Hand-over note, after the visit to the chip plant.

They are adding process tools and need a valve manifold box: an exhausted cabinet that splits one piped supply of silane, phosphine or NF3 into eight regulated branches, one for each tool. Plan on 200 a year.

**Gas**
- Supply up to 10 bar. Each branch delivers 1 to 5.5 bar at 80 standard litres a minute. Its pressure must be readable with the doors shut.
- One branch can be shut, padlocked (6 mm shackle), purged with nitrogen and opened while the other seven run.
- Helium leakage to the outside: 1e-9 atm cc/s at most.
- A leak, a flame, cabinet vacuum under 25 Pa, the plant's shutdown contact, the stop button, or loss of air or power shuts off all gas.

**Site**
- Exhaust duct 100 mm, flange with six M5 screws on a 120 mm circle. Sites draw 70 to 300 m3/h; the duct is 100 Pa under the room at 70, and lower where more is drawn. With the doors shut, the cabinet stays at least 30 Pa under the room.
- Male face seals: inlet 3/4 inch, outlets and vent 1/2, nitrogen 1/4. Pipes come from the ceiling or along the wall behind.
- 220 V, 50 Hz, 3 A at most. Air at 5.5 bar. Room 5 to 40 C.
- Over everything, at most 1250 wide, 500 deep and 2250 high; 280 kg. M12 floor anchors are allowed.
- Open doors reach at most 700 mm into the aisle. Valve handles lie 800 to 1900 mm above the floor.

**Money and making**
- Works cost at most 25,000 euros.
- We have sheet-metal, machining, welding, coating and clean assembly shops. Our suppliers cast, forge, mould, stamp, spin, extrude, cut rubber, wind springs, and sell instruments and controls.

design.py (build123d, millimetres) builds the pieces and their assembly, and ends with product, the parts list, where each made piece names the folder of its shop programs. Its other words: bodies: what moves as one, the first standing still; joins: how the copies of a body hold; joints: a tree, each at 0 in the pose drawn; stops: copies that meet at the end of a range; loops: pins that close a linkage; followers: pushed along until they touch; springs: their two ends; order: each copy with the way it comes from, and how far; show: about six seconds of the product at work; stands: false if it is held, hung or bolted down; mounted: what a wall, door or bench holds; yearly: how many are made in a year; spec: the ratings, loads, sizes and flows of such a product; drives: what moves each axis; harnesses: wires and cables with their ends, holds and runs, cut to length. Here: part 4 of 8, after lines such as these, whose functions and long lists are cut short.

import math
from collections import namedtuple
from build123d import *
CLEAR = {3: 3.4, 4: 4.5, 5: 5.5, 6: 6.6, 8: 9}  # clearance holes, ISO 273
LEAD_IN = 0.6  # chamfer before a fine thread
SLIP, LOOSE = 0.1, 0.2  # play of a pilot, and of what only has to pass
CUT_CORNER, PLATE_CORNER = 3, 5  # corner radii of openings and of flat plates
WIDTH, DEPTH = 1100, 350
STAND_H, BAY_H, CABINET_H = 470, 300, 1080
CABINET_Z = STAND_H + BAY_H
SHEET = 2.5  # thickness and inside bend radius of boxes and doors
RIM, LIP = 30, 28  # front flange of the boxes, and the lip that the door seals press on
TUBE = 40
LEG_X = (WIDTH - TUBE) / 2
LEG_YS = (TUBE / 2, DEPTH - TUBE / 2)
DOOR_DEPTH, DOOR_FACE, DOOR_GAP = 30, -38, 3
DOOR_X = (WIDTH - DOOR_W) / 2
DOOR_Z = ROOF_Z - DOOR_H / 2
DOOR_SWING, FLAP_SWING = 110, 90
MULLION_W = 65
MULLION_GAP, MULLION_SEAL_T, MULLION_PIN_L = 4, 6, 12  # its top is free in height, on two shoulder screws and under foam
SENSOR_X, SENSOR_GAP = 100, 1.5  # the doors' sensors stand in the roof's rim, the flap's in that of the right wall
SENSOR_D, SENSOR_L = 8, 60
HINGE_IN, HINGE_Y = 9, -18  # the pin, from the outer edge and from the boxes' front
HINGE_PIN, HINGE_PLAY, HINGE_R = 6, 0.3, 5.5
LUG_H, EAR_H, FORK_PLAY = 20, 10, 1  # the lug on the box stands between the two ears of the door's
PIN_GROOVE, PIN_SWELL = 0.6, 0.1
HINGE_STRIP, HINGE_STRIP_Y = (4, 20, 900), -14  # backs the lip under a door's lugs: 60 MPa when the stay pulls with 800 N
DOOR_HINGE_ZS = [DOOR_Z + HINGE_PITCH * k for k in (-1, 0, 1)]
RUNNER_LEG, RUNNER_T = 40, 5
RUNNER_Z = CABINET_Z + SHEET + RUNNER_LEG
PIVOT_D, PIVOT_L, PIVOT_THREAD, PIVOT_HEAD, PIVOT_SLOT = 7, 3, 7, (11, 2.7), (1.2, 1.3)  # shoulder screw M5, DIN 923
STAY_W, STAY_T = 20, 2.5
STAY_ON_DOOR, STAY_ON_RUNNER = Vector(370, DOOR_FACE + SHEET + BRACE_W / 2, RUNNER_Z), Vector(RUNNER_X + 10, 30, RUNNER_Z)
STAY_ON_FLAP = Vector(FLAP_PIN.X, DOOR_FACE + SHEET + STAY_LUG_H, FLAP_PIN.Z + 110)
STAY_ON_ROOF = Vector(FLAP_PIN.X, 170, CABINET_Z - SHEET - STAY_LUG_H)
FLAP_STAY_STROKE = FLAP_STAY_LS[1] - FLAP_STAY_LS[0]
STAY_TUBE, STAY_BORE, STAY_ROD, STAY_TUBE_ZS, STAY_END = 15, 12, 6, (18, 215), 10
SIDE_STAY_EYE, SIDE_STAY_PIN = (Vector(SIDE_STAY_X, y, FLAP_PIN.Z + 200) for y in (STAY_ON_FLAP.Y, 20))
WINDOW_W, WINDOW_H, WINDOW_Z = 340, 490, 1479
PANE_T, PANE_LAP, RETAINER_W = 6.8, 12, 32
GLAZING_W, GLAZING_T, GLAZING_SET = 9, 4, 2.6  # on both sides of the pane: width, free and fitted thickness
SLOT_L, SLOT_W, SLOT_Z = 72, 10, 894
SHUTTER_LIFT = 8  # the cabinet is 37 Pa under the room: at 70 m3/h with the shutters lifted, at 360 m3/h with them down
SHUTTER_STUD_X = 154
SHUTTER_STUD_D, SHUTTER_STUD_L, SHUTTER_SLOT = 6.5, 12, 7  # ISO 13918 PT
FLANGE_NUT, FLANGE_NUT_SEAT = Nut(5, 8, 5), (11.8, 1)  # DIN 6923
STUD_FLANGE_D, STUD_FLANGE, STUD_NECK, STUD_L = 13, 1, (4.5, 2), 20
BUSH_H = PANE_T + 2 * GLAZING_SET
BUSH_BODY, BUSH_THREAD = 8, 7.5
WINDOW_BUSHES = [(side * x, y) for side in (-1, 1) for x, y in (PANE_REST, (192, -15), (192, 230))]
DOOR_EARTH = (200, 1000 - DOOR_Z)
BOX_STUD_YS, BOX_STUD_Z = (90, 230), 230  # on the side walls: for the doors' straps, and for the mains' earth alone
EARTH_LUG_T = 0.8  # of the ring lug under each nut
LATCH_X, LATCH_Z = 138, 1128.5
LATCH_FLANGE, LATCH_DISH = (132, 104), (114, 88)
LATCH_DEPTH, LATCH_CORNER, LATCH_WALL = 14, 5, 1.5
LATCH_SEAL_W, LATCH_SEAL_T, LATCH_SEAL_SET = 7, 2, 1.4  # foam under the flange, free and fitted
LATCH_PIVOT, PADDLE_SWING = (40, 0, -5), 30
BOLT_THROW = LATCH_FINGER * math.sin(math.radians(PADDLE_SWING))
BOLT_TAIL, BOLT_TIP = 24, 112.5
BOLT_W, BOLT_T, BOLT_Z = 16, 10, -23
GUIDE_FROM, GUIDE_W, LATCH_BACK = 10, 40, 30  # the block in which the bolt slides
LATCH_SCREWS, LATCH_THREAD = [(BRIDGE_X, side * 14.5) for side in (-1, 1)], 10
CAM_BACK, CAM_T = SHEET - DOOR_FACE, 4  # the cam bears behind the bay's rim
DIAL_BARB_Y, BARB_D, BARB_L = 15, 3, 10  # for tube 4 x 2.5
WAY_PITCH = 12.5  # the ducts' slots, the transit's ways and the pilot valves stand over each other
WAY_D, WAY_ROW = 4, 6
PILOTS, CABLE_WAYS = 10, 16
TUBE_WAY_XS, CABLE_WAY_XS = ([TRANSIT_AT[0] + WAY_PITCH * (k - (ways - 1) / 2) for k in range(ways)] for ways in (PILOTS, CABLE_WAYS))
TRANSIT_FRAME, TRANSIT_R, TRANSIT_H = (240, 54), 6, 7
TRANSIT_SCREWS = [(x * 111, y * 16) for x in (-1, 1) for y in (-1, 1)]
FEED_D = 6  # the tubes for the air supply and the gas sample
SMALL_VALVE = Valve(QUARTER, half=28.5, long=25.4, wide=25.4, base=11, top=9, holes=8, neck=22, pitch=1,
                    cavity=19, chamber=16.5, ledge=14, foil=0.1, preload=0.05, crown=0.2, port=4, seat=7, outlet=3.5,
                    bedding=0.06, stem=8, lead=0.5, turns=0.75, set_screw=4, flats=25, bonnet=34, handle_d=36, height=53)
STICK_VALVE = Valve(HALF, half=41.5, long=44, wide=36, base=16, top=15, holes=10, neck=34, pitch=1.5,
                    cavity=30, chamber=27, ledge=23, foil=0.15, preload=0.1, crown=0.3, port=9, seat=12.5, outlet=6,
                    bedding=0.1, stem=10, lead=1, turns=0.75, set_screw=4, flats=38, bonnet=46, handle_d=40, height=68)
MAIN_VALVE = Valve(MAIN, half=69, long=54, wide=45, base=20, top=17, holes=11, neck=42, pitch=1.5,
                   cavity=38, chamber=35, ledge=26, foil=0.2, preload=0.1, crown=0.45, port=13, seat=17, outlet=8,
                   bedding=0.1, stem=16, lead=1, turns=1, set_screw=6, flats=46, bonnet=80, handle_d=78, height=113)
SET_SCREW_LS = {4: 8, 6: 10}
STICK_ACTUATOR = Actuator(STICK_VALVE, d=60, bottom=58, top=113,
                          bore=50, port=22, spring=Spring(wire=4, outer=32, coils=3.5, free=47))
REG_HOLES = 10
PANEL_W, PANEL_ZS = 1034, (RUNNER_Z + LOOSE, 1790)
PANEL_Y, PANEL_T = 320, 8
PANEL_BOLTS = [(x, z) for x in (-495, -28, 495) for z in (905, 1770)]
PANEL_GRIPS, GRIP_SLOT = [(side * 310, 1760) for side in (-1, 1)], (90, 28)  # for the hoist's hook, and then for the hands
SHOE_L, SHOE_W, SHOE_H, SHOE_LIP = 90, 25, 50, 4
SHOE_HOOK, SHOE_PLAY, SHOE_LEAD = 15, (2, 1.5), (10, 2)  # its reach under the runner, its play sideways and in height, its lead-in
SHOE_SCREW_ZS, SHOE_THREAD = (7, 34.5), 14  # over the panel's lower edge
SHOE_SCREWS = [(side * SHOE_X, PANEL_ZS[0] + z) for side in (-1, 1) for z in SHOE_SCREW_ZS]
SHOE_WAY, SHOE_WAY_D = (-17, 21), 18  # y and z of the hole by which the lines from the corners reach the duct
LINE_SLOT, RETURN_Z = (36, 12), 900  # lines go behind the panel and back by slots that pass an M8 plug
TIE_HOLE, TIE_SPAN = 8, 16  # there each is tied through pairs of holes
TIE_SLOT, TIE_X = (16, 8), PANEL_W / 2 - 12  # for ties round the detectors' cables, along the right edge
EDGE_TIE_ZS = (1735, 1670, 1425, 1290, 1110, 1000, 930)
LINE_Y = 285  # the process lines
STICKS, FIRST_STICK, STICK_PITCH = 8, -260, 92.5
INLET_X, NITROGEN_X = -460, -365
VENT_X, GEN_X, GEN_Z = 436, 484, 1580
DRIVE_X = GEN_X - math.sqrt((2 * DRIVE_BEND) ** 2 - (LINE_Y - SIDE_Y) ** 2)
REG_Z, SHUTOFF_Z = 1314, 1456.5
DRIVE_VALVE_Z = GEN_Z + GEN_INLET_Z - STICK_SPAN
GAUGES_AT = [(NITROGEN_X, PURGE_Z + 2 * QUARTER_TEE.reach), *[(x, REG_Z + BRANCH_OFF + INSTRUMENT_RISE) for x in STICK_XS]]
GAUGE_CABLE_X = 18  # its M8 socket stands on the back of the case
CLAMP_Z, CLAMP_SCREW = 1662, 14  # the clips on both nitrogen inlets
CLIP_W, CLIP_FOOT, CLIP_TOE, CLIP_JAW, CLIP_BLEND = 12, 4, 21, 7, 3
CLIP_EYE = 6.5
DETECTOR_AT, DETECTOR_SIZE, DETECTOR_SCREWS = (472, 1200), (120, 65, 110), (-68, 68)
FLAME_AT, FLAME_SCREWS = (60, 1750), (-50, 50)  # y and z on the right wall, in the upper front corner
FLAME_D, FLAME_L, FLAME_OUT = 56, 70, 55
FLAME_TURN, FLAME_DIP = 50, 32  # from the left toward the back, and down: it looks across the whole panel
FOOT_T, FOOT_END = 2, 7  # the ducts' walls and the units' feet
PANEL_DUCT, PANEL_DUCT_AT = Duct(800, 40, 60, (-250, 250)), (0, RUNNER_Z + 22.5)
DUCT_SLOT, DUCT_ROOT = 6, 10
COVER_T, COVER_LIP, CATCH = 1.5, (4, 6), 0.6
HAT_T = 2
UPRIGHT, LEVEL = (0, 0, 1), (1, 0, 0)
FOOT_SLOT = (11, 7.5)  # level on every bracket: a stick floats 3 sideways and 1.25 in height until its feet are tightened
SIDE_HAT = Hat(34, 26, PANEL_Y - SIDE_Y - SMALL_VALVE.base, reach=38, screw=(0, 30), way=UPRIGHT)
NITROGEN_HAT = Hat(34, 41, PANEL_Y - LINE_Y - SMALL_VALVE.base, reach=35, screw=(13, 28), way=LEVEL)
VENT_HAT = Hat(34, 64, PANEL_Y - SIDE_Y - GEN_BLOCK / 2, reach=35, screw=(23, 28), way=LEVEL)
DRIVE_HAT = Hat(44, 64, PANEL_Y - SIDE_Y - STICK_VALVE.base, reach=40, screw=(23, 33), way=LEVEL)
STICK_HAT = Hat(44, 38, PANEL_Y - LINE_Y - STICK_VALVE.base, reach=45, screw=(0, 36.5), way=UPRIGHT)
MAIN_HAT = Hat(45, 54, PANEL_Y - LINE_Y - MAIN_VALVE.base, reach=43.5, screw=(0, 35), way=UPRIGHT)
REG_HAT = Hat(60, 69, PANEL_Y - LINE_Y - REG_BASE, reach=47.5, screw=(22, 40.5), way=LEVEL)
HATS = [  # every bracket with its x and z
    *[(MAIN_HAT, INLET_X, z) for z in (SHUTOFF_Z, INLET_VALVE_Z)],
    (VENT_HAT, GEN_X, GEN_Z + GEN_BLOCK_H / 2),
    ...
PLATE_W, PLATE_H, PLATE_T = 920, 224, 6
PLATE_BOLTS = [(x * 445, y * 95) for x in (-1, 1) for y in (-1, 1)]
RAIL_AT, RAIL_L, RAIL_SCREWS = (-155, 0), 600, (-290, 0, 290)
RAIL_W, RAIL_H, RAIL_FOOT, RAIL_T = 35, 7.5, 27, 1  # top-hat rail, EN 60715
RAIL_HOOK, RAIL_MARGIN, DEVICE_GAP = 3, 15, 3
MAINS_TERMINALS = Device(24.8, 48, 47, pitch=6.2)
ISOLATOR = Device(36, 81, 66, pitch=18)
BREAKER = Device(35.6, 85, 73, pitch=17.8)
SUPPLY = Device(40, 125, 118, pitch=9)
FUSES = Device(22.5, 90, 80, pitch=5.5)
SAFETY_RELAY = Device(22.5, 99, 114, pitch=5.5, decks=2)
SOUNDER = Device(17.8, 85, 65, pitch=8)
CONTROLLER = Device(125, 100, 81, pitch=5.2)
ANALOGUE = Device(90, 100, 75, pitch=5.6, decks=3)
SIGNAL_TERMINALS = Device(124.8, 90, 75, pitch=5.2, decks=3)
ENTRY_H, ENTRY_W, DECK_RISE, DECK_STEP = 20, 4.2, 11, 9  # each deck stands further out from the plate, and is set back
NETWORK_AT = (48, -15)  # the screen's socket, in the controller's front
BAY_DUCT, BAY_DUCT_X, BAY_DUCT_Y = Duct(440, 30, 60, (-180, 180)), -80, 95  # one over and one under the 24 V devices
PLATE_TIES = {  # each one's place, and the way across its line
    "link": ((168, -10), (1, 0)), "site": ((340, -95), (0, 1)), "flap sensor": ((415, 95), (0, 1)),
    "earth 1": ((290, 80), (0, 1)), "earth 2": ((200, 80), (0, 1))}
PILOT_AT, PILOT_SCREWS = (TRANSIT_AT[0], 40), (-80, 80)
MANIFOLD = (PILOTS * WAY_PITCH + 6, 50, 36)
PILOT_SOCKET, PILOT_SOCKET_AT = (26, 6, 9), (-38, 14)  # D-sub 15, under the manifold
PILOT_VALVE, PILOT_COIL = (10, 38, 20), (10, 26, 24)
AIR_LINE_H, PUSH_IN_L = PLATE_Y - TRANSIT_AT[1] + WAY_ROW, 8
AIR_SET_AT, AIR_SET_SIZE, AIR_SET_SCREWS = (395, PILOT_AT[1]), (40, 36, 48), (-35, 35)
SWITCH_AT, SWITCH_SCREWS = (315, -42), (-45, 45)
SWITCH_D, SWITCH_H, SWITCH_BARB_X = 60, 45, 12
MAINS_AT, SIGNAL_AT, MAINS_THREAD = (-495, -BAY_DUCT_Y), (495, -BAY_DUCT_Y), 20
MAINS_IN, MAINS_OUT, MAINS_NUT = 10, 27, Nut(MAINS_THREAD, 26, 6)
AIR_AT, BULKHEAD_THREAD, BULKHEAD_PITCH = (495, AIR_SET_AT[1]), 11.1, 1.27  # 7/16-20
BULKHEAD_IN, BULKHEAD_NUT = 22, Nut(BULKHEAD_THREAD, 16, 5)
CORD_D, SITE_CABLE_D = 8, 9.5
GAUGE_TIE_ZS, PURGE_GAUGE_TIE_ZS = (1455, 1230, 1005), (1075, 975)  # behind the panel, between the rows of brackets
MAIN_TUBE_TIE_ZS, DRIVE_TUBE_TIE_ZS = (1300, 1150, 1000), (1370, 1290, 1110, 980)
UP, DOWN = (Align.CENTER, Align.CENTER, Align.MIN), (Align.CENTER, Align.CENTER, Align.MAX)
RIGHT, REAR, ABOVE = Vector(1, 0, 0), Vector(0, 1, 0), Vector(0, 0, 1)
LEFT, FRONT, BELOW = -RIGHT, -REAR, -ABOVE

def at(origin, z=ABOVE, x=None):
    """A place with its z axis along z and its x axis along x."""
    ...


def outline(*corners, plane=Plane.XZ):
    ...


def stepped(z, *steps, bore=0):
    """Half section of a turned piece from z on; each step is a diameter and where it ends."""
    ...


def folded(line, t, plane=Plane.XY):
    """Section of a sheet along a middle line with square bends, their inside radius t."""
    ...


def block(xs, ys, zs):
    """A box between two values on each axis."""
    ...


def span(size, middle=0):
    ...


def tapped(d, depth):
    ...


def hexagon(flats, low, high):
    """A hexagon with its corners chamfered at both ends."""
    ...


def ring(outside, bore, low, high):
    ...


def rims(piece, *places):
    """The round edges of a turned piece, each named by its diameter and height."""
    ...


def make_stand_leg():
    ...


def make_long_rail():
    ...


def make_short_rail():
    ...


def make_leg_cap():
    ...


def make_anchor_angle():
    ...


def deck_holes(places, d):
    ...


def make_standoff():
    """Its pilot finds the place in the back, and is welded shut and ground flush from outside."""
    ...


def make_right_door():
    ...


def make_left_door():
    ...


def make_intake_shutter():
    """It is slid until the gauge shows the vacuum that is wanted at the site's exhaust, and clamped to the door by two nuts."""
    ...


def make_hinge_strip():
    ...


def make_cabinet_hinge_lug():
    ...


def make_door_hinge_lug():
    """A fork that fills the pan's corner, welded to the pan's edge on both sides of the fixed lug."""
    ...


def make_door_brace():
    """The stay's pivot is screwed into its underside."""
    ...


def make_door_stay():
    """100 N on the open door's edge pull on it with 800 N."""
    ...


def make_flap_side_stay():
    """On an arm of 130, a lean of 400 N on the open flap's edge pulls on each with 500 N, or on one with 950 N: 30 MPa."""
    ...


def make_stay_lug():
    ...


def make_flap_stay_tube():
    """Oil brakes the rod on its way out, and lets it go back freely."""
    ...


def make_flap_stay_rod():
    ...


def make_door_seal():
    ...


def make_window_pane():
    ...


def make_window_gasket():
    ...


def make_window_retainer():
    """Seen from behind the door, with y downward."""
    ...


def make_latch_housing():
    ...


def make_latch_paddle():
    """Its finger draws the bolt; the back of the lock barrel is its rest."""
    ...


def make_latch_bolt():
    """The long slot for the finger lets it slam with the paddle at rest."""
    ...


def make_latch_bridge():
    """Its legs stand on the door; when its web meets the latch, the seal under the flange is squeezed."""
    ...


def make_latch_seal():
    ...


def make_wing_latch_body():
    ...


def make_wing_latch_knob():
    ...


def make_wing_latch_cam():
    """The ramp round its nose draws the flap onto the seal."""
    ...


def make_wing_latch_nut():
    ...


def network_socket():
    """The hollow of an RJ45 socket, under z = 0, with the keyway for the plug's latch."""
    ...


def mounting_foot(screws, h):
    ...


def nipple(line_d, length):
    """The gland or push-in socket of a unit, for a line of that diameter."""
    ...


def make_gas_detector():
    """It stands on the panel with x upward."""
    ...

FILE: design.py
def flame_head():
    """The head on its swivel; the foot lies on the wall with x upward and y to the back."""
    return at((0, 0, FLAME_OUT), ABOVE.rotate(Axis.Y, -FLAME_DIP).rotate(Axis.X, -FLAME_TURN), REAR.rotate(Axis.X, -FLAME_TURN))


FLAME_GLAND = at((0, 1 - FLAME_D / 2, 12 - FLAME_L / 2), FRONT)  # in the upper side of the head


def make_flame_detector():
    with BuildPart() as head:
        Cylinder(FLAME_D / 2, FLAME_L)
        chamfer(head.edges().filter_by(GeomType.CIRCLE), 2)
        with Locations((0, 0, FLAME_L / 2)):
            Cone(FLAME_D / 2 - 10, FLAME_D / 2 - 4, 3, align=DOWN, mode=Mode.SUBTRACT)
            with GridLocations(17, 0, 2, 1):
                Cylinder(7, 4, align=DOWN, mode=Mode.SUBTRACT)  # ultraviolet and infrared windows
        with Locations(FLAME_GLAND):
            add(nipple(WAY_D, PUSH_IN_L))
    with BuildPart() as detector:
        add(mounting_foot(FLAME_SCREWS, 40))
        revolve(stepped(FOOT_T, (36, 8), (20, FLAME_OUT)), Axis.Z)  # post and swivel
        with Locations(flame_head()):
            add(head.part)
    return detector.part


def duct_slots(duct):
    return GridLocations(WAY_PITCH, 0, round(duct.length / WAY_PITCH) - 2, 1)


def slotted_duct(duct):
    length, w, h, screws = duct
    with BuildPart() as channel:
        Box(length, w, h, align=UP)
        with Locations((0, 0, FOOT_T)):
            Box(length, w - 2 * FOOT_T, h, align=UP, mode=Mode.SUBTRACT)
        with Locations((0, 0, h - COVER_LIP[0])), GridLocations(0, w, 1, 2):
            Box(length, 2 * CATCH, COVER_LIP[1] - COVER_LIP[0] + 0.5, align=DOWN, mode=Mode.SUBTRACT)
        with Locations(*[(x, 0) for x in screws]):
            Hole(CLEAR[5] / 2)
        with Locations((0, 0, DUCT_ROOT)), duct_slots(duct):
            Box(DUCT_SLOT, w, h, align=UP, mode=Mode.SUBTRACT)
    return channel.part


def duct_cover(duct):
    """Its lips catch in the grooves along the duct's fingers."""
    length, w, h, _ = duct
    with BuildPart() as cover:
        add(block(span(length), span(w + 2 * COVER_T), (h - COVER_LIP[1], h + COVER_T)))
        for half, low in zip((w / 2, w / 2 - CATCH), COVER_LIP):
            add(block((-length, length), (-half, half), (h - low, h)), mode=Mode.SUBTRACT)
    return cover.part


def make_panel_duct():
    """Where a screened cable comes in from above, a finger is broken out at its scored root to give the bend room."""
    with BuildPart() as duct:
        add(slotted_duct(PANEL_DUCT))
        with Locations(*[(x, PANEL_DUCT.w / 2, DUCT_ROOT) for x in DUCT_GAPS]):
            Box(WAY_PITCH, 2 * FOOT_T, PANEL_DUCT.h, align=UP, mode=Mode.SUBTRACT)
    return duct.part


def make_panel_duct_cover():
    return duct_cover(PANEL_DUCT)


# ======== Back panel and brackets

def foot_screws(hat):
    return [(side * hat.screw[0], side * hat.screw[1], HAT_T - hat.height) for side in (-1, 1)]


def web_screws(hat, holes):
    return [(side * holes, side * holes * (-1 if hat.way == LEVEL else 1)) for side in (-1, 1)]


def hat_bracket(hat, holes):
    """The valve stands on z = 0; the bends run along x."""
    m = HAT_T / 2
    leg, foot = hat.web / 2 - m, m - hat.height
    section = folded([(-hat.reach, foot), (-leg, foot), (-leg, -m), (leg, -m), (leg, foot), (hat.reach, foot)], HAT_T, Plane.YZ)
    with BuildPart() as bracket:
        extrude(section, amount=hat.length / 2, both=True)
        with BuildSketch():
            with Locations(*web_screws(hat, holes)):
                Circle(CLEAR[5] / 2)
            with Locations(*[screw[:2] for screw in foot_screws(hat)]):
                RectangleRounded(*FOOT_SLOT, CUT_CORNER, rotation=0 if hat.way == LEVEL else 90)
        extrude(amount=-hat.height, mode=Mode.SUBTRACT)
    return bracket.part


def make_side_bracket():
    return hat_bracket(SIDE_HAT, SMALL_VALVE.holes)


def make_nitrogen_bracket():
    return hat_bracket(NITROGEN_HAT, SMALL_VALVE.holes)


def make_generator_bracket():
    return hat_bracket(VENT_HAT, SMALL_VALVE.holes)


def make_drive_valve_bracket():
    return hat_bracket(DRIVE_HAT, STICK_VALVE.holes)


def make_stick_bracket():
    return hat_bracket(STICK_HAT, STICK_VALVE.holes)


def make_main_bracket():
    return hat_bracket(MAIN_HAT, MAIN_VALVE.holes)


def make_regulator_bracket():
    return hat_bracket(REG_HAT, REG_HOLES)


def make_tube_clip():
    """Stands on the panel; the tube runs along y, and goes through the eye before its gland is welded on."""
    rise, half = PANEL_Y - LINE_Y, CLIP_W / 2
    side = outline((-half, 0), (CLIP_TOE, 0), (CLIP_TOE, CLIP_FOOT), (half, CLIP_FOOT), (half, rise + CLIP_JAW), (-half, rise + CLIP_JAW))
    with BuildPart() as clip:
        extrude(side, amount=half, both=True)
        fillet(clip.edges().sort_by_distance((half, 0, CLIP_FOOT))[0], CLIP_BLEND)
        with Locations(at((0, 0, rise), REAR)):
            Hole(CLIP_EYE / 2)
        with Locations((CLAMP_SCREW, 0)):
            Hole(CLEAR[5] / 2)
    return clip.part


# What is screwed straight to the panel: its middle, the way that its screws lie, and their places along it
PANEL_UNITS = {
    make_gas_detector: (DETECTOR_AT, ABOVE, DETECTOR_SCREWS),
    make_panel_duct: (PANEL_DUCT_AT, RIGHT, PANEL_DUCT.screws),
}


def unit_place(make):
    (x, z), way, _ = PANEL_UNITS[make]
    return at((x, PANEL_Y, z), FRONT, way)


def unit_screws():
    return [unit_place(make) * Pos(x, 0, FOOT_T) for make, (_, _, screws) in PANEL_UNITS.items() for x in screws]


def duct_slot(duct, middle, x):
    """The x of the duct's slot that is nearest to x."""
    return min((middle + slot.position.X for slot in duct_slots(duct).local_locations), key=lambda slot_x: abs(slot_x - x))


def over_the_duct(x, way_x, room):
    """The slot by which a line enters the panel's duct: far enough from its way in the transit for two bends."""
    return duct_slot(PANEL_DUCT, PANEL_DUCT_AT[0], x if abs(x - way_x) > room else way_x + math.copysign(room, x - way_x))


# The lines that run down behind the panel: x and z of the slot that leads there, the x at which they come down, and their ties
Drop = namedtuple("Drop", "x z down ties")
GAUGE_WAYS = [0, *range(2, STICKS + 2)]  # way 1 is the process header's transducer
GAUGE_DROPS = [Drop(x + GAUGE_CABLE_X, z - 10, over_the_duct(x + GAUGE_CABLE_X, CABLE_WAY_XS[way], 5 * WAY_PITCH),
                    GAUGE_TIE_ZS if way else PURGE_GAUGE_TIE_ZS)
               for (x, z), way in zip(GAUGES_AT, GAUGE_WAYS)]
MAIN_TUBE_DROP = Drop(INLET_X - 32, SHUTOFF_Z - 60, INLET_X - 14, MAIN_TUBE_TIE_ZS)
DRIVE_TUBE_DROP = Drop(GEN_X - STICK_ACTUATOR.port, DRIVE_VALVE_Z - 70, GEN_X - STICK_ACTUATOR.port, DRIVE_TUBE_TIE_ZS)


def tie_holes(place, across):
    return [(place[0] + side * across[0] * TIE_SPAN / 2, place[1] + side * across[1] * TIE_SPAN / 2) for side in (-1, 1)]


def make_back_panel():
    """Its face lies on z = 0; x is the product's, y the height over the floor."""
    feet = [at((x, 0, z), FRONT, hat.way) * Pos(screw) for hat, x, z in HATS for screw in foot_screws(hat)] + unit_screws()
    taps = [(foot.position.X, foot.position.Z) for foot in feet] + [(x + CLAMP_SCREW, CLAMP_Z) for x in (NITROGEN_X, DRIVE_X)]
    drops = [*GAUGE_DROPS, MAIN_TUBE_DROP, DRIVE_TUBE_DROP]
    ties = [hole for drop in drops for z in drop.ties for hole in tie_holes((drop.down, z), (1, 0))]
    low, high = PANEL_ZS
    with BuildPart() as panel:
        with BuildSketch():
            with Locations((0, (low + high) / 2)):
                RectangleRounded(PANEL_W, high - low, PLATE_CORNER)
            add(deck_holes(taps, 5), mode=Mode.SUBTRACT)  # M5
            add(deck_holes(PANEL_BOLTS, CLEAR[8]), mode=Mode.SUBTRACT)
            add(deck_holes(SHOE_SCREWS, CLEAR[5]), mode=Mode.SUBTRACT)
            add(deck_holes(ties, TIE_HOLE), mode=Mode.SUBTRACT)
            with Locations(*PANEL_GRIPS):
                SlotOverall(*GRIP_SLOT, mode=Mode.SUBTRACT)
            with Locations(*[place for drop in drops for place in ((drop.x, drop.z), (drop.down, RETURN_Z))]):
                SlotOverall(*LINE_SLOT, rotation=90, mode=Mode.SUBTRACT)
            with Locations(*[(TIE_X, z) for z in EDGE_TIE_ZS]):
                SlotOverall(*TIE_SLOT, rotation=90, mode=Mode.SUBTRACT)
        extrude(amount=-PANEL_T)
    return panel.part


def make_right_panel_shoe():
    """Its back lies on the panel at y = 0; the roof of its slot, at z = 0, slides on the runner."""
    (side_play, play), (lead, drop), half = SHOE_PLAY, SHOE_LEAD, SHOE_W / 2
    lip = -RUNNER_T - play
    slot = outline((0, 0), (-SHOE_L, 0), (-SHOE_L, lip), (-lead, lip), (0, lip - drop), plane=Plane.YZ.offset(-half))
    with BuildPart() as shoe:
        add(block((-half, half), (-SHOE_L, 0), (lip - SHOE_LIP, lip - SHOE_LIP + SHOE_H)))
        extrude(slot, amount=SHOE_HOOK + side_play, dir=RIGHT, mode=Mode.SUBTRACT)
        with Locations(at((0, *SHOE_WAY), RIGHT)):
            Hole(SHOE_WAY_D / 2)
        with Locations(*[at((0, 0, z), REAR) for z in SHOE_SCREW_ZS]):
            add(tapped(5, SHOE_THREAD), mode=Mode.SUBTRACT)
    return shoe.part


def make_left_panel_shoe():
    with BuildPart() as shoe:
        add(make_right_panel_shoe())
        mirror(about=Plane.YZ, mode=Mode.REPLACE)
    return shoe.part


# ======== Controls: each stands on the plate or on the rail's face at z = 0

def plate_screws(middle, offsets):
    return [(middle[0] + x, middle[1]) for x in offsets]


def make_control_plate():
    taps = [hole for _, middle, offsets, _ in PLATE_UNITS for hole in plate_screws(middle, offsets)]
    with BuildPart() as plate:
        with BuildSketch():
            RectangleRounded(PLATE_W, PLATE_H, PLATE_CORNER)
            add(deck_holes(PLATE_BOLTS, CLEAR[8]), mode=Mode.SUBTRACT)
            add(deck_holes(taps, 5), mode=Mode.SUBTRACT)  # M5
            add(deck_holes([hole for tie in PLATE_TIES.values() for hole in tie_holes(*tie)], TIE_HOLE), mode=Mode.SUBTRACT)
        extrude(amount=-PLATE_T)
    return plate.part


def make_mounting_rail():
    foot, under = RAIL_FOOT / 2, RAIL_H - RAIL_T
    half = [(foot, 0), (foot, under), (RAIL_W / 2, under), (RAIL_W / 2, RAIL_H), (foot - RAIL_T, RAIL_H), (foot - RAIL_T, RAIL_T)]
    with BuildPart() as rail:
        extrude(outline(*half, *[(-y, z) for y, z in half[::-1]], plane=Plane.YZ), amount=RAIL_L / 2, both=True)
        with Locations(*[(x, 0) for x in RAIL_SCREWS]):
            Hole(CLEAR[5] / 2)
    return rail.part


def terminals(device):
    return int(device.w / device.pitch + 0.01)


def front_of(device, x=0, y=0):
    return Locations((x, y, device.d - RAIL_HOOK))


def rail_device(device, lamps=0):
    """A housing that hooks behind the rail's flanges, with stepped rows of terminals above and below, and lamps on its front."""
    w, h, d, pitch, decks = device
    shoulders = [*(ENTRY_H + DECK_RISE * (deck + 0.5) for deck in range(decks - 1)), 0.7 * d - RAIL_HOOK]
    with BuildPart() as housing:
        with Locations((0, 0, -RAIL_HOOK)):
            for deck, shoulder in enumerate(shoulders):
                Box(w, h - 2 * DECK_STEP * deck, shoulder + RAIL_HOOK, align=UP)
            Box(w, min(0.55 * h, h - 2 * DECK_STEP * decks), d, align=UP)
        chamfer(housing.edges().filter_by(Axis.X).group_by(Axis.Z)[-1], 1.5)
        Box(w, RAIL_W + 2 * SLIP, RAIL_T + SLIP, align=DOWN, mode=Mode.SUBTRACT)
        Box(w, RAIL_W - 2 * CATCH, RAIL_HOOK, align=DOWN, mode=Mode.SUBTRACT)
        for deck, shoulder in enumerate(shoulders):
            across = h - 2 * DECK_STEP * deck
            with Locations((0, 0, ENTRY_H + DECK_RISE * deck)), GridLocations(pitch, across, terminals(device), 2):
                Box(ENTRY_W, 10, ENTRY_W, mode=Mode.SUBTRACT)  # wire entries
            with Locations((0, 0, shoulder)), GridLocations(pitch, across - 11, terminals(device), 2):
                Cylinder(min(pitch / 3, 3.5), 3, align=DOWN, mode=Mode.SUBTRACT)  # wells of the terminal screws
        if lamps:
            with front_of(device, y=h / 5), GridLocations(pitch, 0, lamps, 1):
                Box(2.5, 2.5, 1)
    return housing.part


def terminal_blocks(device):
    with BuildPart() as row:
        add(rail_device(device))
        with front_of(device):
            with GridLocations(device.pitch, 0, terminals(device) - 1, 1):
                Box(0.4, device.h, 0.3 * device.d, align=DOWN, mode=Mode.SUBTRACT)  # seams between the blocks
            Box(device.w, 5, 3, align=DOWN, mode=Mode.SUBTRACT)  # channel for bridges
    return row.part


def make_mains_terminals():
    return terminal_blocks(MAINS_TERMINALS)


def make_signal_terminals():
    return terminal_blocks(SIGNAL_TERMINALS)


def make_mains_isolator():
    with BuildPart() as isolator:
        add(rail_device(ISOLATOR))
        with front_of(ISOLATOR):
            Cylinder(ISOLATOR.w / 2 - 2, 4, align=UP)
            Box(7, ISOLATOR.w - 6, 18, align=UP)  # the rotary handle, switched on
            with Locations(at((0, -8, 11), RIGHT)):
                Hole(2.5)  # for a padlock
        chamfer(isolator.edges().group_by(Axis.Z)[-1], 1.5)
    return isolator.part


def make_circuit_breaker():
    with BuildPart() as breaker:
        add(rail_device(BREAKER))
        with front_of(BREAKER), GridLocations(BREAKER.pitch, 0, terminals(BREAKER), 1):
            Cylinder(7, 9, rotation=(0, 90, 0))
        with front_of(BREAKER, y=5):
            Box(BREAKER.w - 2, 5, 11, align=UP, rotation=(-30, 0, 0))  # the handle of both poles, switched on
    return breaker.part


def make_power_supply():
    with BuildPart() as supply:
        add(rail_device(SUPPLY, lamps=1))
        with Locations((0, 0, 0.45 * SUPPLY.d)), GridLocations(6, SUPPLY.h, 6, 2):
            Box(3, 3, 36, mode=Mode.SUBTRACT)  # vents
        with front_of(SUPPLY, y=12):
            Cylinder(2.5, 3, align=DOWN, mode=Mode.SUBTRACT)  # trimmer
    return supply.part

def make_controller():
    with BuildPart() as controller:
        add(rail_device(CONTROLLER, lamps=terminals(CONTROLLER)))
        with front_of(CONTROLLER, *NETWORK_AT):
            add(network_socket(), mode=Mode.SUBTRACT)
        with front_of(CONTROLLER, y=-5):
            Box(38, 28, 1, mode=Mode.SUBTRACT)  # lid over the option board
    return controller.part


def make_analogue_module():
    return rail_device(ANALOGUE, lamps=terminals(ANALOGUE))


def make_fuse_module():
    return rail_device(FUSES, lamps=terminals(FUSES))


def make_safety_relay():
    return rail_device(SAFETY_RELAY, lamps=3)


def make_sounder():
    with BuildPart() as sounder:
        add(rail_device(SOUNDER))
        with front_of(SOUNDER), GridLocations(0, 4, 1, 5):
            Box(11, 1.5, 6, mode=Mode.SUBTRACT)  # sound slots
    return sounder.part


def make_wiring_duct():
    return slotted_duct(BAY_DUCT)


def make_duct_cover():
    return duct_cover(BAY_DUCT)


def make_pilot_bank():
    w, h, d = MANIFOLD
    with BuildPart() as bank:
        add(mounting_foot(PILOT_SCREWS, h))
        Box(w, h, d, align=UP)
        with GridLocations(WAY_PITCH, 0, PILOTS, 1):
            for size, y in ((PILOT_VALVE, (h - PILOT_VALVE[1]) / 2), (PILOT_COIL, h / 2 - PILOT_VALVE[1] - PILOT_COIL[1] / 2)):
                with Locations((0, y, d)):
                    Box(*size, align=UP)
            with Locations(at((0, h / 2, AIR_LINE_H), REAR)):
                add(nipple(WAY_D, PUSH_IN_L))
        with Locations(at((w / 2, 0, AIR_LINE_H), RIGHT)):
            add(nipple(FEED_D, PUSH_IN_L))
        with Locations((PILOT_SOCKET_AT[0], (PILOT_SOCKET[1] - h) / 2, PILOT_SOCKET_AT[1])):
            Box(*PILOT_SOCKET, mode=Mode.SUBTRACT)
        with Locations(at((w / 2, -16, AIR_LINE_H), RIGHT)):
            Cone(5.5, 4.5, 18, align=UP)  # silencer
    return bank.part


def make_air_filter_regulator():
    w, h, d = AIR_SET_SIZE
    with BuildPart() as turned:
        revolve(stepped(-100, (8, -88), (34, -26), (38, 0), (24, 30), (28, 55)), Axis.Z)  # drain, bowl, bonnet and knob
        fillet(rims(turned, (34, -88)), 10)
        chamfer(rims(turned, (28, 55)), 2)
    with BuildPart() as unit:
        add(mounting_foot(AIR_SET_SCREWS, 30))
        Box(w, h, d, align=UP)
        with Locations(at((0, 0, AIR_LINE_H), REAR)):
            add(turned.part)
        with Locations(*[at((way.X * w / 2, 0, AIR_LINE_H), way) for way in (LEFT, RIGHT)]):
            add(nipple(FEED_D, PUSH_IN_L))
        revolve(stepped(d, (10, d + 4), (27, d + 16)), Axis.Z)  # gauge
        revolve(stepped(d + 15, (24, d + 16)), Axis.Z, mode=Mode.SUBTRACT)
    return unit.part


def make_exhaust_switch():
    with BuildPart() as switch:
        revolve(stepped(0, (SWITCH_D, 12), (SWITCH_D + 4, 18), (SWITCH_D, SWITCH_H)), Axis.Z)
        chamfer(rims(switch, (SWITCH_D, SWITCH_H)), 3)
        add(mounting_foot(SWITCH_SCREWS, 16))
        with Locations((0, 0, SWITCH_H)):
            with GridLocations(2 * SWITCH_BARB_X, 0, 2, 1):
                Cylinder(BARB_D / 2, BARB_L, align=UP)  # one barb for the cabinet, one open to the vented bay
            with Locations((0, 15)):
                Cylinder(7, 3, align=UP)  # setting dial
        with Locations(at((1 - SWITCH_D / 2, 0, AIR_LINE_H), LEFT)):
            add(nipple(WAY_D, PUSH_IN_L))
    return switch.part


# What is screwed to the plate: its middle, its screws and the thickness under their heads
PLATE_UNITS = [
    (make_mounting_rail, RAIL_AT, RAIL_SCREWS, RAIL_T),
    *[(make_wiring_duct, (BAY_DUCT_X, side * BAY_DUCT_Y), BAY_DUCT.screws, FOOT_T) for side in (-1, 1)],
    (make_pilot_bank, PILOT_AT, PILOT_SCREWS, FOOT_T),
    (make_air_filter_regulator, AIR_SET_AT, AIR_SET_SCREWS, FOOT_T),
    (make_exhaust_switch, SWITCH_AT, SWITCH_SCREWS, FOOT_T),
]


def make_line_transit():
    with BuildPart() as transit:
        with BuildSketch():
            RectangleRounded(*TRANSIT_FRAME, TRANSIT_R)
            add(deck_holes(TRANSIT_SCREWS, CLEAR[5]), mode=Mode.SUBTRACT)
            for y, ways in ((-WAY_ROW, PILOTS), (WAY_ROW, CABLE_WAYS)):
                with Locations((0, y)), GridLocations(WAY_PITCH, 0, ways, 1):
                    Circle(WAY_D / 2, mode=Mode.SUBTRACT)
        extrude(amount=TRANSIT_H)
    return transit.part


def make_door_sensor():
    """With the front one of its two nuts, which is set to the gap on the bench."""
    with BuildPart() as sensor:
        Cylinder(SENSOR_D / 2, SENSOR_L, align=DOWN)
        with Locations((0, 0, DOOR_FACE + SHEET + SENSOR_GAP)):
            add(make_sensor_nut())
    return sensor.part


def make_sensor_nut():
    return hex_nut(SENSOR_D, 13, 4)


def cable_gland(cable_d):
    """Its seal is drawn closed on the cable."""
    with BuildPart() as body:
        revolve(stepped(-MAINS_IN, (MAINS_THREAD, MAINS_OUT)), Axis.Z)
        add(hexagon(24, 0, 5))
        add(hexagon(24, 10, 22))
        Hole(cable_d / 2)
    return body.part


def make_mains_gland():
    return cable_gland(CORD_D)


def make_mains_gland_nut():
    return hex_nut(*MAINS_NUT)


def make_signal_gland():
    return cable_gland(SITE_CABLE_D)


def make_signal_gland_nut():
    return make_mains_gland_nut()


def make_air_bulkhead():
    """An elbow: outside, its compression nut looks along x, up the wall."""
    leg = at((0, 0, 12), RIGHT)
    with BuildPart() as elbow:
        revolve(stepped(-BULKHEAD_IN, (BULKHEAD_THREAD, 0)), Axis.Z)
        add(hexagon(16, 0, 3))
        Box(12, 12, 18, align=UP)
        with Locations(leg):
            Cylinder(BULKHEAD_THREAD / 2, 20, align=UP)
            add(hexagon(14, 14, 27))
            Cylinder(2.3, 27, align=UP, mode=Mode.SUBTRACT)
        revolve(stepped(-BULKHEAD_IN, (4.8, 15)), Axis.Z, mode=Mode.SUBTRACT)
    return elbow.part


def make_air_bulkhead_nut():
    return hex_nut(*BULKHEAD_NUT)


# ======== Fasteners

def cap_screw(d, length):
    head, key = {4: (7, 3), 5: (8.5, 4), 8: (13, 6)}[d]
    with BuildPart() as screw:
        revolve(stepped(-length, (d, 0), (head, d)), Axis.Z)
        chamfer(rims(screw, (head, d)), d / 10)
        with BuildSketch(Plane.XY.offset(d)):
            RegularPolygon(key / 2, 6, major_radius=False)
        extrude(amount=-0.55 * d, mode=Mode.SUBTRACT)
    return screw.part


def hex_nut(d, across, height):
    with BuildPart() as nut:
        add(hexagon(across, 0, height))
        Hole(d / 2)
    return nut.part


def round_nut(d, across, height):
    """With notches for the fingers."""
    with BuildPart() as nut:
        add(ring(across, d, 0, height))
        with PolarLocations(across / 2 + 1, 12):
            Cylinder(2, height, align=UP, mode=Mode.SUBTRACT)
    return nut.part


def make_screw_m4x6():
    return cap_screw(4, 6)


def make_screw_m5x8():
    return cap_screw(5, 8)


def make_screw_m5x10():
    return cap_screw(5, 10)


def make_screw_m5x12():
    return cap_screw(5, 12)


def make_screw_m5x20():
    return cap_screw(5, 20)


def make_screw_m8x16():
    return cap_screw(8, 16)


def button_screw(length, seat=0):
    with BuildPart() as screw:
        with BuildSketch(Plane.XZ):
            with BuildLine():
                dome = RadiusArc((2, 2.75), (4.75, 0.4), 5.2)
                Polyline(dome @ 1, (4.75, 0), (2.5, 0), (2.5, -length), (0, -length), (0, 2.75), dome @ 0)
            make_face()
        revolve(axis=Axis.Z)
        if seat:
            Cylinder(seat / 2, 1, align=UP)
        with BuildSketch(Plane.XY.offset(1)):
            RegularPolygon(1.5, 6, major_radius=False)
        extrude(amount=2, mode=Mode.SUBTRACT)
    return screw.part


def make_button_screw():
    return button_screw(16)


def make_flange_screw():
    return button_screw(10, seat=11.8)


def shoulder_screw(length):
    """Its shoulder seats on z = 0."""
    (head, head_h), (slot_w, slot_h) = PIVOT_HEAD, PIVOT_SLOT
    with BuildPart() as screw:
        revolve(stepped(-PIVOT_THREAD, (5, 0), (PIVOT_D, length), (head, length + head_h)), Axis.Z)
        chamfer(screw.edges().group_by(Axis.Z)[-1], LEAD_IN)
        with Locations((0, 0, length + head_h)):
            Box(head, slot_w, slot_h, align=DOWN, mode=Mode.SUBTRACT)
    return screw.part


def make_shoulder_screw():
    return shoulder_screw(PIVOT_L)


def make_long_shoulder_screw():
    return shoulder_screw(MULLION_PIN_L)


def set_screw(d):
    with BuildPart() as screw:
        Cylinder(d / 2, SET_SCREW_LS[d], align=DOWN)
        with BuildSketch():
            RegularPolygon(d / 4, 6, major_radius=False)
        extrude(amount=-(d + 1) / 2, mode=Mode.SUBTRACT)
    return screw.part


def make_set_screw():
    return set_screw(STICK_VALVE.set_screw)


def make_main_set_screw():
    return set_screw(MAIN_VALVE.set_screw)


def make_nut_m5():
    """With a locking collar."""
    with BuildPart() as nut:
        add(hexagon(8, 0, 4.7))
        with Locations((0, 0, 4.7)):
            Cone(3.7, 3.2, 1.5, align=UP)
        Hole(5 / 2)
    return nut.part


def make_weld_stud():
    with BuildPart() as stud:
        Cylinder(STUD_FLANGE_D / 2, STUD_FLANGE, align=UP)  # the flange seats an earth strap's lug
        chamfer(stud.edges().group_by(Axis.Z)[-1], 0.25)
        revolve(stepped(STUD_FLANGE, STUD_NECK, (5, STUD_L)), Axis.Z)
        chamfer(stud.edges().group_by(Axis.Z)[-1], 0.5)
    return stud.part


def make_shutter_stud():
    with BuildPart() as stud:
        revolve(stepped(0, (SHUTTER_STUD_D, STUD_FLANGE), STUD_NECK, (5, SHUTTER_STUD_L)), Axis.Z)
        chamfer(stud.edges().group_by(Axis.Z)[-1], 0.5)
    return stud.part


def make_flange_nut():
    with BuildPart() as nut:
        add(hex_nut(*FLANGE_NUT))
        revolve(stepped(0, FLANGE_NUT_SEAT, bore=FLANGE_NUT.d), Axis.Z)
    return nut.part


def make_weld_bush():
    with BuildPart() as bush:
        revolve(stepped(0, (STUD_FLANGE_D, STUD_FLANGE), (BUSH_BODY, BUSH_H)), Axis.Z)
        revolve(stepped(BUSH_H - BUSH_THREAD, (5, BUSH_H)), Axis.Z, mode=Mode.SUBTRACT)
    return bush.part


def make_hinge_pin():
    """Three grooves swell its middle, which grips the fixed lug; their ridges are drawn as one band."""
    half, band = LUG_H / 2 + EAR_H, (LUG_H / 2 + EAR_H) / 3
    with BuildPart() as pin:
        revolve(stepped(-half, (HINGE_PIN, -band), (HINGE_PIN + PIN_SWELL, band), (HINGE_PIN, half)), Axis.Z)
        chamfer(rims(pin, (HINGE_PIN, -half), (HINGE_PIN, half)), 0.5)
        with PolarLocations(HINGE_PIN / 2, 3):
            Cylinder(PIN_GROOVE / 2, 2 * band, mode=Mode.SUBTRACT)
    return pin.part


# ======== Where each copy stands, what holds it, how it moves and how it goes in

PLACES = {}  # the places of each piece's copies, by its function
BODIES = {"frame": []}
JOINS, JOINTS, STOPS = [], [], []
FOLLOWERS, SPRINGS, DRIVES, LOOPS = [], [], [], []
GROUPS = []  # what is built aside, before it goes into the machine
MATES, WETTED, HARNESSES = [], [], []
PORTS = []  # the male face seals that the installer connects to
DOOR_HUNG = {}  # the copy that is put last when a door is hung
AIR_PORTS, EARTH_STUDS, DUCT_GAPS = [], {}, []  # where tubes and earth wires end, and where cables enter the panel's duct


def title(make):
    return make.__name__.removeprefix("make_").replace("_", " ").capitalize()


def put(make, place):
    """Places one more copy of a piece, and gives its name."""
    PLACES.setdefault(make, []).append(place)
    return f"{title(make)}-{len(PLACES[make])}"


def put_all(place, *makes):
    """Places one copy of each of several pieces that share an origin."""
    return [put(make, place) for make in makes]


def copies(make):
    piece = make()
    return [place * piece for place in PLACES[make]]


def xyz(vector):
    return [round(v, 4) + 0.0 for v in Vector(vector)]


def point(place, *local):
    return (place * Pos(*local)).position


def way_of(place, local=ABOVE):
    return (place * Pos(local)).position - place.position


def step(what, way=None, travel=40, path=None):
    entry = {"put": [what] if isinstance(what, str) else list(what)}
    if path:
        entry["path"] = [xyz(move) for move in path]
    elif way is not None:
        entry.update({"from": xyz(way), "travel": travel})
    return entry


def group(name, steps):
    GROUPS.append({"group": name, "steps": steps})
    return "@" + name


def join(kind, first, *others):
    JOINS.extend([first, other, kind] if kind == "weld" else [other, first, kind] for other in others)


def weld_row(*row):
    JOINS.extend([a, b, "weld"] for a, b in zip(row, row[1:]))


def joint(name, kind, members, place, axis, travel, on="frame", ends=(), **more):
    BODIES[name] = members
    JOINTS.append({"name": name, "type": kind, "on": on, "moves": name,
                   "at": xyz(place), "axis": xyz(axis), "range": list(travel), **more})
    STOPS.extend({"joint": name, "at": value, "between": list(pair)} for value, pair in zip(travel, ends) if pair)


def stay_pivot(name, members, place, axis, on):
    """A stay swings as far as its loop takes it."""
    BODIES[name] = members
    JOINTS.append({"name": name, "type": "hinge", "on": on, "moves": name, "at": xyz(place), "axis": xyz(axis)})


def spring_between(copy, place, low, high):
    """Each end is a body, and a point in the place's axes."""
    ends = [[body, xyz(point(place, *local))] for body, *local in (low, high)]
    SPRINGS.append({"copy": copy, "from": ends[0], "to": ends[1]})


def stand():
    """MIG welded in a jig and ground flush."""
    legs = [[put(make_stand_leg, at((side * LEG_X, y, STAND_H / 2), REAR, ABOVE)) for y in LEG_YS] for side in (-1, 1)]
    levels, ends, anchors = (TUBE / 2, STAND_H - TUBE / 2), [], []
    for side, (front, back) in zip((-1, 1), legs):
        rails = [put(make_short_rail, at((side * LEG_X, DEPTH / 2, z), ABOVE, REAR)) for z in levels]
        caps = [put(make_leg_cap, Pos(side * LEG_X, y, STAND_H)) for y in LEG_YS]
        join("weld", front, *rails, caps[0])
        join("weld", back, *rails, caps[1])
        ends.append(group(f"stand end {len(ends) + 1}", [step(front), step(rails, REAR), step(back, REAR), step(caps, ABOVE)]))
    rails = []
    for k, inward in enumerate((1, -1)):
        rails += [put(make_long_rail, Pos(0, LEG_YS[k], z)) for z in levels]
        y = LEG_YS[k] + inward * TUBE / 2
        anchors += [put(make_anchor_angle, at((side * (LEG_X - TUBE), y, 0), ABOVE, RIGHT * inward)) for side in (-1, 1)]
        join("weld", rails[-2], legs[0][k], legs[1][k], *anchors[-2:])
        join("weld", rails[-1], legs[0][k], legs[1][k])
    return group("stand", [step(ends[0]), step(rails, RIGHT), step(ends[1], RIGHT), step(anchors, ABOVE, 60)]), anchors


def stud_set(name, place):
    """Gives a welded stud, its thread and flange masked for the coat, and the lock nut for an earth wire's lug, which looks along x."""
    stud, nut = put(make_weld_stud, place), put(make_nut_m5, place * Pos(0, 0, STUD_FLANGE + EARTH_LUG_T))
    EARTH_STUDS[name] = stud, place, nut
    return stud, nut


def earth_nuts(*names):
    """The steps that screw the lock nuts down, once the lugs lie on their studs."""
    return [step(nut, way_of(place)) for _, place, nut in map(EARTH_STUDS.get, names)]


def welded_box(z, height, makes, standoffs, wall_studs):
    """Seams and standoffs are welded gas tight from outside, studs from inside.

    Gives the welding steps, the floor and the walls.
    """
    make_floor, *make_sides, make_back, make_roof = makes
    middle = z + height / 2
    floor, roof = put(make_floor, Pos(0, 0, z)), put(make_roof, Pos(0, 0, z + height))
    left, right = (put(make, at((side * WIDTH / 2, 0, middle), ABOVE * side, RIGHT * side)) for side, make in zip((-1, 1), make_sides))
    back = put(make_back, at((0, DEPTH, middle), FRONT))
    posts = [put(make_standoff, at((x, DEPTH - SHEET, post_z), FRONT)) for x, post_z in standoffs]
    join("weld", back, floor, roof, left, right, *posts)
    join("weld", left, floor, roof)
    join("weld", right, floor, roof)
    steps = [step(back), step(posts, FRONT), step([floor, roof], FRONT), step(left, LEFT), step(right, RIGHT)]
    for name, (side, y) in wall_studs.items():
        stud, _ = stud_set(name, at((side * (WIDTH / 2 - SHEET), y, z + BOX_STUD_Z), LEFT * side, BELOW))
        join("weld", right if side > 0 else left, stud)
        steps.append(step(stud, LEFT * side))
    return steps, floor, (left, right)


def hinges(places, make_lug, wall, door):
    """Each place is a fixed lug's middle, with the side on which the fork's ear bears. Gives fixed lugs, forks and the pins' steps."""
    fixed, moving, pins = [], [], []
    for place, along in places:
        fixed.append(put(make_lug, place))
        moving.append(put(make_door_hinge_lug, Pos(-along * FORK_PLAY / 2) * place))
        pin = put(make_hinge_pin, at(place.position, along))
        join("press", fixed[-1], pin)
        to_the_gap = REAR * ((DOOR_FACE + DOOR_DEPTH) / 2 - HINGE_Y)
        pins.append(step(pin, path=[along * (LUG_H + 2 * EAR_H + 1), to_the_gap, way_of(place, RIGHT) * 30]))
    join("weld", wall, *fixed)
    join("weld", door, *moving)
    return fixed, moving, pins


def paddle_latch(door, place):
    housing, paddle, bolt, bridge = put_all(place, make_latch_housing, make_latch_paddle, make_latch_bolt, make_latch_bridge)
    screws = [put(make_screw_m5x12, place * at((x, y, -LATCH_BACK - SHEET), BELOW)) for x, y in LATCH_SCREWS]
    inward, name = way_of(place, RIGHT), door.split()[0]
    joint(f"{name} paddle", "hinge", [paddle], point(place, LATCH_PIVOT), way_of(place, REAR), (0, PADDLE_SWING), on=door,
          ends=[(paddle, housing)], holds_by="hand")
    joint(f"{name} bolt", "slide", [bolt], point(place, BOLT_TAIL, 0, BOLT_Z), -inward, (0, BOLT_THROW), on=door)
    FOLLOWERS.append({"joint": f"{name} bolt", "between": [bolt, paddle], "toward": -1})
    seal = put(make_latch_seal, place)
    way_in = [FRONT * (LATCH_DEPTH + LATCH_SEAL_SET), inward * -LATCH_DISH[0] / 2, FRONT * 40]
    return [seal, housing, bridge, *screws], [step(seal, FRONT), step([housing, paddle, bolt], path=way_in), step(bridge, REAR),
                                              step(screws, REAR)]


def door_stay(door, side):
    """Gives the door's brace, the stay, its screw in the brace and its screw in the runner."""
    eye, pin = (Vector(side * p.X, p.Y, p.Z) for p in (STAY_ON_DOOR, STAY_ON_RUNNER))
    brace = put(make_door_brace, at((side * DOOR_X, eye.Y, RUNNER_Z + PIVOT_L), ABOVE, RIGHT * side))
    stay = put(make_door_stay, at(eye + ABOVE * (PIVOT_L - STAY_T) / 2, ABOVE, pin - eye))
    stay_pivot(f"{door} stay", [stay], eye, ABOVE, on=door)
    LOOPS.append({"between": [f"{door} stay", "frame"], "type": "slot", "at": xyz(pin + ABOVE * PIVOT_L / 2), "axis": xyz(ABOVE),
                  "along": xyz((pin - eye).normalized())})
    on_door, on_runner = put(make_shoulder_screw, at(eye + ABOVE * PIVOT_L, BELOW)), put(make_shoulder_screw, Pos(pin))
    STOPS.append({"joint": door, "at": DOOR_SWING, "between": [stay, on_runner]})
    return brace, stay, on_door, on_runner


def cabinet_door(side, wall):
    """Gives the steps that weld strip and lugs to the cabinet, and those that hang the door."""
    name = "right door" if side > 0 else "left door"

    def inside(x, z, depth=0):
        return at((side * (DOOR_X + x), DOOR_FACE + SHEET + depth, z), REAR)

    door = put(make_right_door if side > 0 else make_left_door, at((side * DOOR_X, DOOR_FACE, DOOR_Z), FRONT))
    pin_x = side * (WIDTH / 2 - HINGE_IN)
    places = [at((pin_x, HINGE_Y, z), ABOVE * side, RIGHT * side) for z in DOOR_HINGE_ZS]
    strip = put(make_hinge_strip, Pos(side * (WIDTH / 2 - RIM + SHEET + HINGE_STRIP[0] / 2), HINGE_STRIP_Y, DOOR_Z))
    join("weld", wall, strip)
    fixed, lugs, pins = hinges([(place, ABOVE) for place in places], make_cabinet_hinge_lug, strip, door)
    stud, nut = stud_set(name, inside(DOOR_EARTH[0], DOOR_Z + DOOR_EARTH[1]) * Rot(0, 0, 90))
    bite = (GLAZING_T - GLAZING_SET) / 2
    seats = [(x, WINDOW_Z + y) for x, y in WINDOW_BUSHES]
    clamps = [(way * SHUTTER_STUD_X, SLOT_Z + SHUTTER_LIFT / 2) for way in (-1, 1)]
    studs = [put(make_weld_bush, inside(*seat)) for seat in seats] + [put(make_shutter_stud, inside(*seat)) for seat in clamps] + [stud]
    fasteners = [put(make_screw_m5x8, inside(*seat, BUSH_H + SHEET)) for seat in seats]
    fasteners += [put(make_flange_nut, inside(*seat, SHEET)) for seat in clamps]
    layers = [put(make, inside(0, z, depth)) for make, z, depth in (
        (make_window_gasket, WINDOW_Z, -bite),
        (make_window_pane, WINDOW_Z, GLAZING_SET),
        (make_window_gasket, WINDOW_Z, GLAZING_SET + PANE_T - bite),
        (make_window_retainer, WINDOW_Z, BUSH_H),
        (make_intake_shutter, SLOT_Z + SHUTTER_LIFT, 0))]
    seal = put(make_door_seal, inside((WIDTH / 2 - RIM + MULLION_W / 2) / 2 - DOOR_X, CABINET_Z + CABINET_H / 2))
    join("weld", door, *lugs, *studs)
    join("glue", door, seal)
    join("glue", layers[0], door, layers[1])  # the gaskets are self-adhesive
    join("glue", layers[3], layers[2])
    members = [door, *lugs, *studs, nut, *fasteners, *layers, seal]
    joint(name, "hinge", members, (pin_x, HINGE_Y, DOOR_Z), ABOVE * side, (0, DOOR_SWING),
          ends=[(seal, wall)], after={name.replace("door", "paddle"): PADDLE_SWING}, holds_by="hand")
    latch, latch_steps = paddle_latch(name, at((side * LATCH_X, DOOR_FACE, LATCH_Z), FRONT, LEFT * side))
    join("glue", door, latch[0])
    brace, stay, on_door, on_runner = door_stay(name, side)
    join("weld", door, brace)
    members += [*latch, brace, on_door]
    built = group(name, [step(door), step([*lugs, brace], REAR), step(studs, REAR), *latch_steps, *[step(layer, REAR) for layer in layers],
                         step(fasteners, REAR), step(seal, path=[REAR * 2, RIGHT * side * 9, REAR * 50]),
                         step(stay, REAR), step(on_door, BELOW, 15)])
    way_in = [RIGHT * side * BOLT_THROW, FRONT * 80, LEFT * side * RIM, FRONT * 320]
    DOOR_HUNG[side] = on_runner  # then the earth strap's free end goes on the door's stud
    return [step(strip, FRONT), step(fixed, FRONT)], [step(built, path=way_in), *pins, step(on_runner, ABOVE), *earth_nuts(name)]


def wing_latch(name, place, side):
    body, knob, cam = put_all(place, make_wing_latch_body, make_wing_latch_knob, make_wing_latch_cam)
    nut = put(make_wing_latch_nut, place * at((0, 0, -SHEET), BELOW))
    screw = put(make_screw_m5x8, place * at((0, 0, -CAM_BACK - CAM_T), BELOW))
    joint(name, "hinge", [knob, cam, screw], place.position, FRONT * side, (0, 90), on="flap", holds_by=[knob, body])
    return [body, nut], [step([body, knob], FRONT, 60), step(nut, REAR, 60), step(cam, REAR), step(screw, REAR)]


def flap_stay():
    """Gives the lug on the flap, the stay's two parts, its screw in that lug and its screw in the lug under the roof."""
    along, clear = (STAY_ON_FLAP - STAY_ON_ROOF).normalized(), RIGHT * PIVOT_L / 2
    tube, rod = put_all(at(STAY_ON_ROOF + clear, along), make_flap_stay_tube, make_flap_stay_rod)
    stay_pivot("flap stay", [tube], STAY_ON_ROOF + clear, RIGHT, on="frame")
    joint("flap stay rod", "slide", [rod], STAY_ON_ROOF + clear + along * STAY_TUBE_ZS[1], along, (0, round(FLAP_STAY_STROKE, 2)),
          on="flap stay")
    LOOPS.append({"between": ["flap stay rod", "flap"], "at": xyz(STAY_ON_FLAP + clear), "axis": xyz(RIGHT)})
    screws = [put(make_shoulder_screw, at(pivot, RIGHT)) for pivot in (STAY_ON_FLAP, STAY_ON_ROOF)]
    return put(make_stay_lug, at(STAY_ON_FLAP, RIGHT, BELOW)), [tube, rod], *screws


def flap_side_stay(name, side):
    """Gives the lug on the flap, the stay, its screw in that lug and its screw in the nut bar's leg."""
    eye, pin = (Vector(side * p.X, p.Y, p.Z) for p in (SIDE_STAY_EYE, SIDE_STAY_PIN))
    outward = RIGHT * side
    stay = put(make_flap_side_stay, at(eye - outward * STAY_T / 2, outward, pin - eye))
    stay_pivot(name, [stay], eye, RIGHT, on="flap")
    LOOPS.append({"between": [name, "frame"], "type": "slot", "at": xyz(pin), "axis": xyz(RIGHT), "along": xyz((pin - eye).normalized())})
    lug_at = at(eye - outward * PIVOT_L / 2, outward, BELOW * side)
    on_flap, on_bar = put(make_shoulder_screw, lug_at), put(make_shoulder_screw, at(pin + outward * PIVOT_L / 2, -outward))
    STOPS.append({"joint": "flap", "at": FLAP_SWING, "between": [stay, on_bar]})
    return put(make_stay_lug, lug_at), stay, on_flap, on_bar
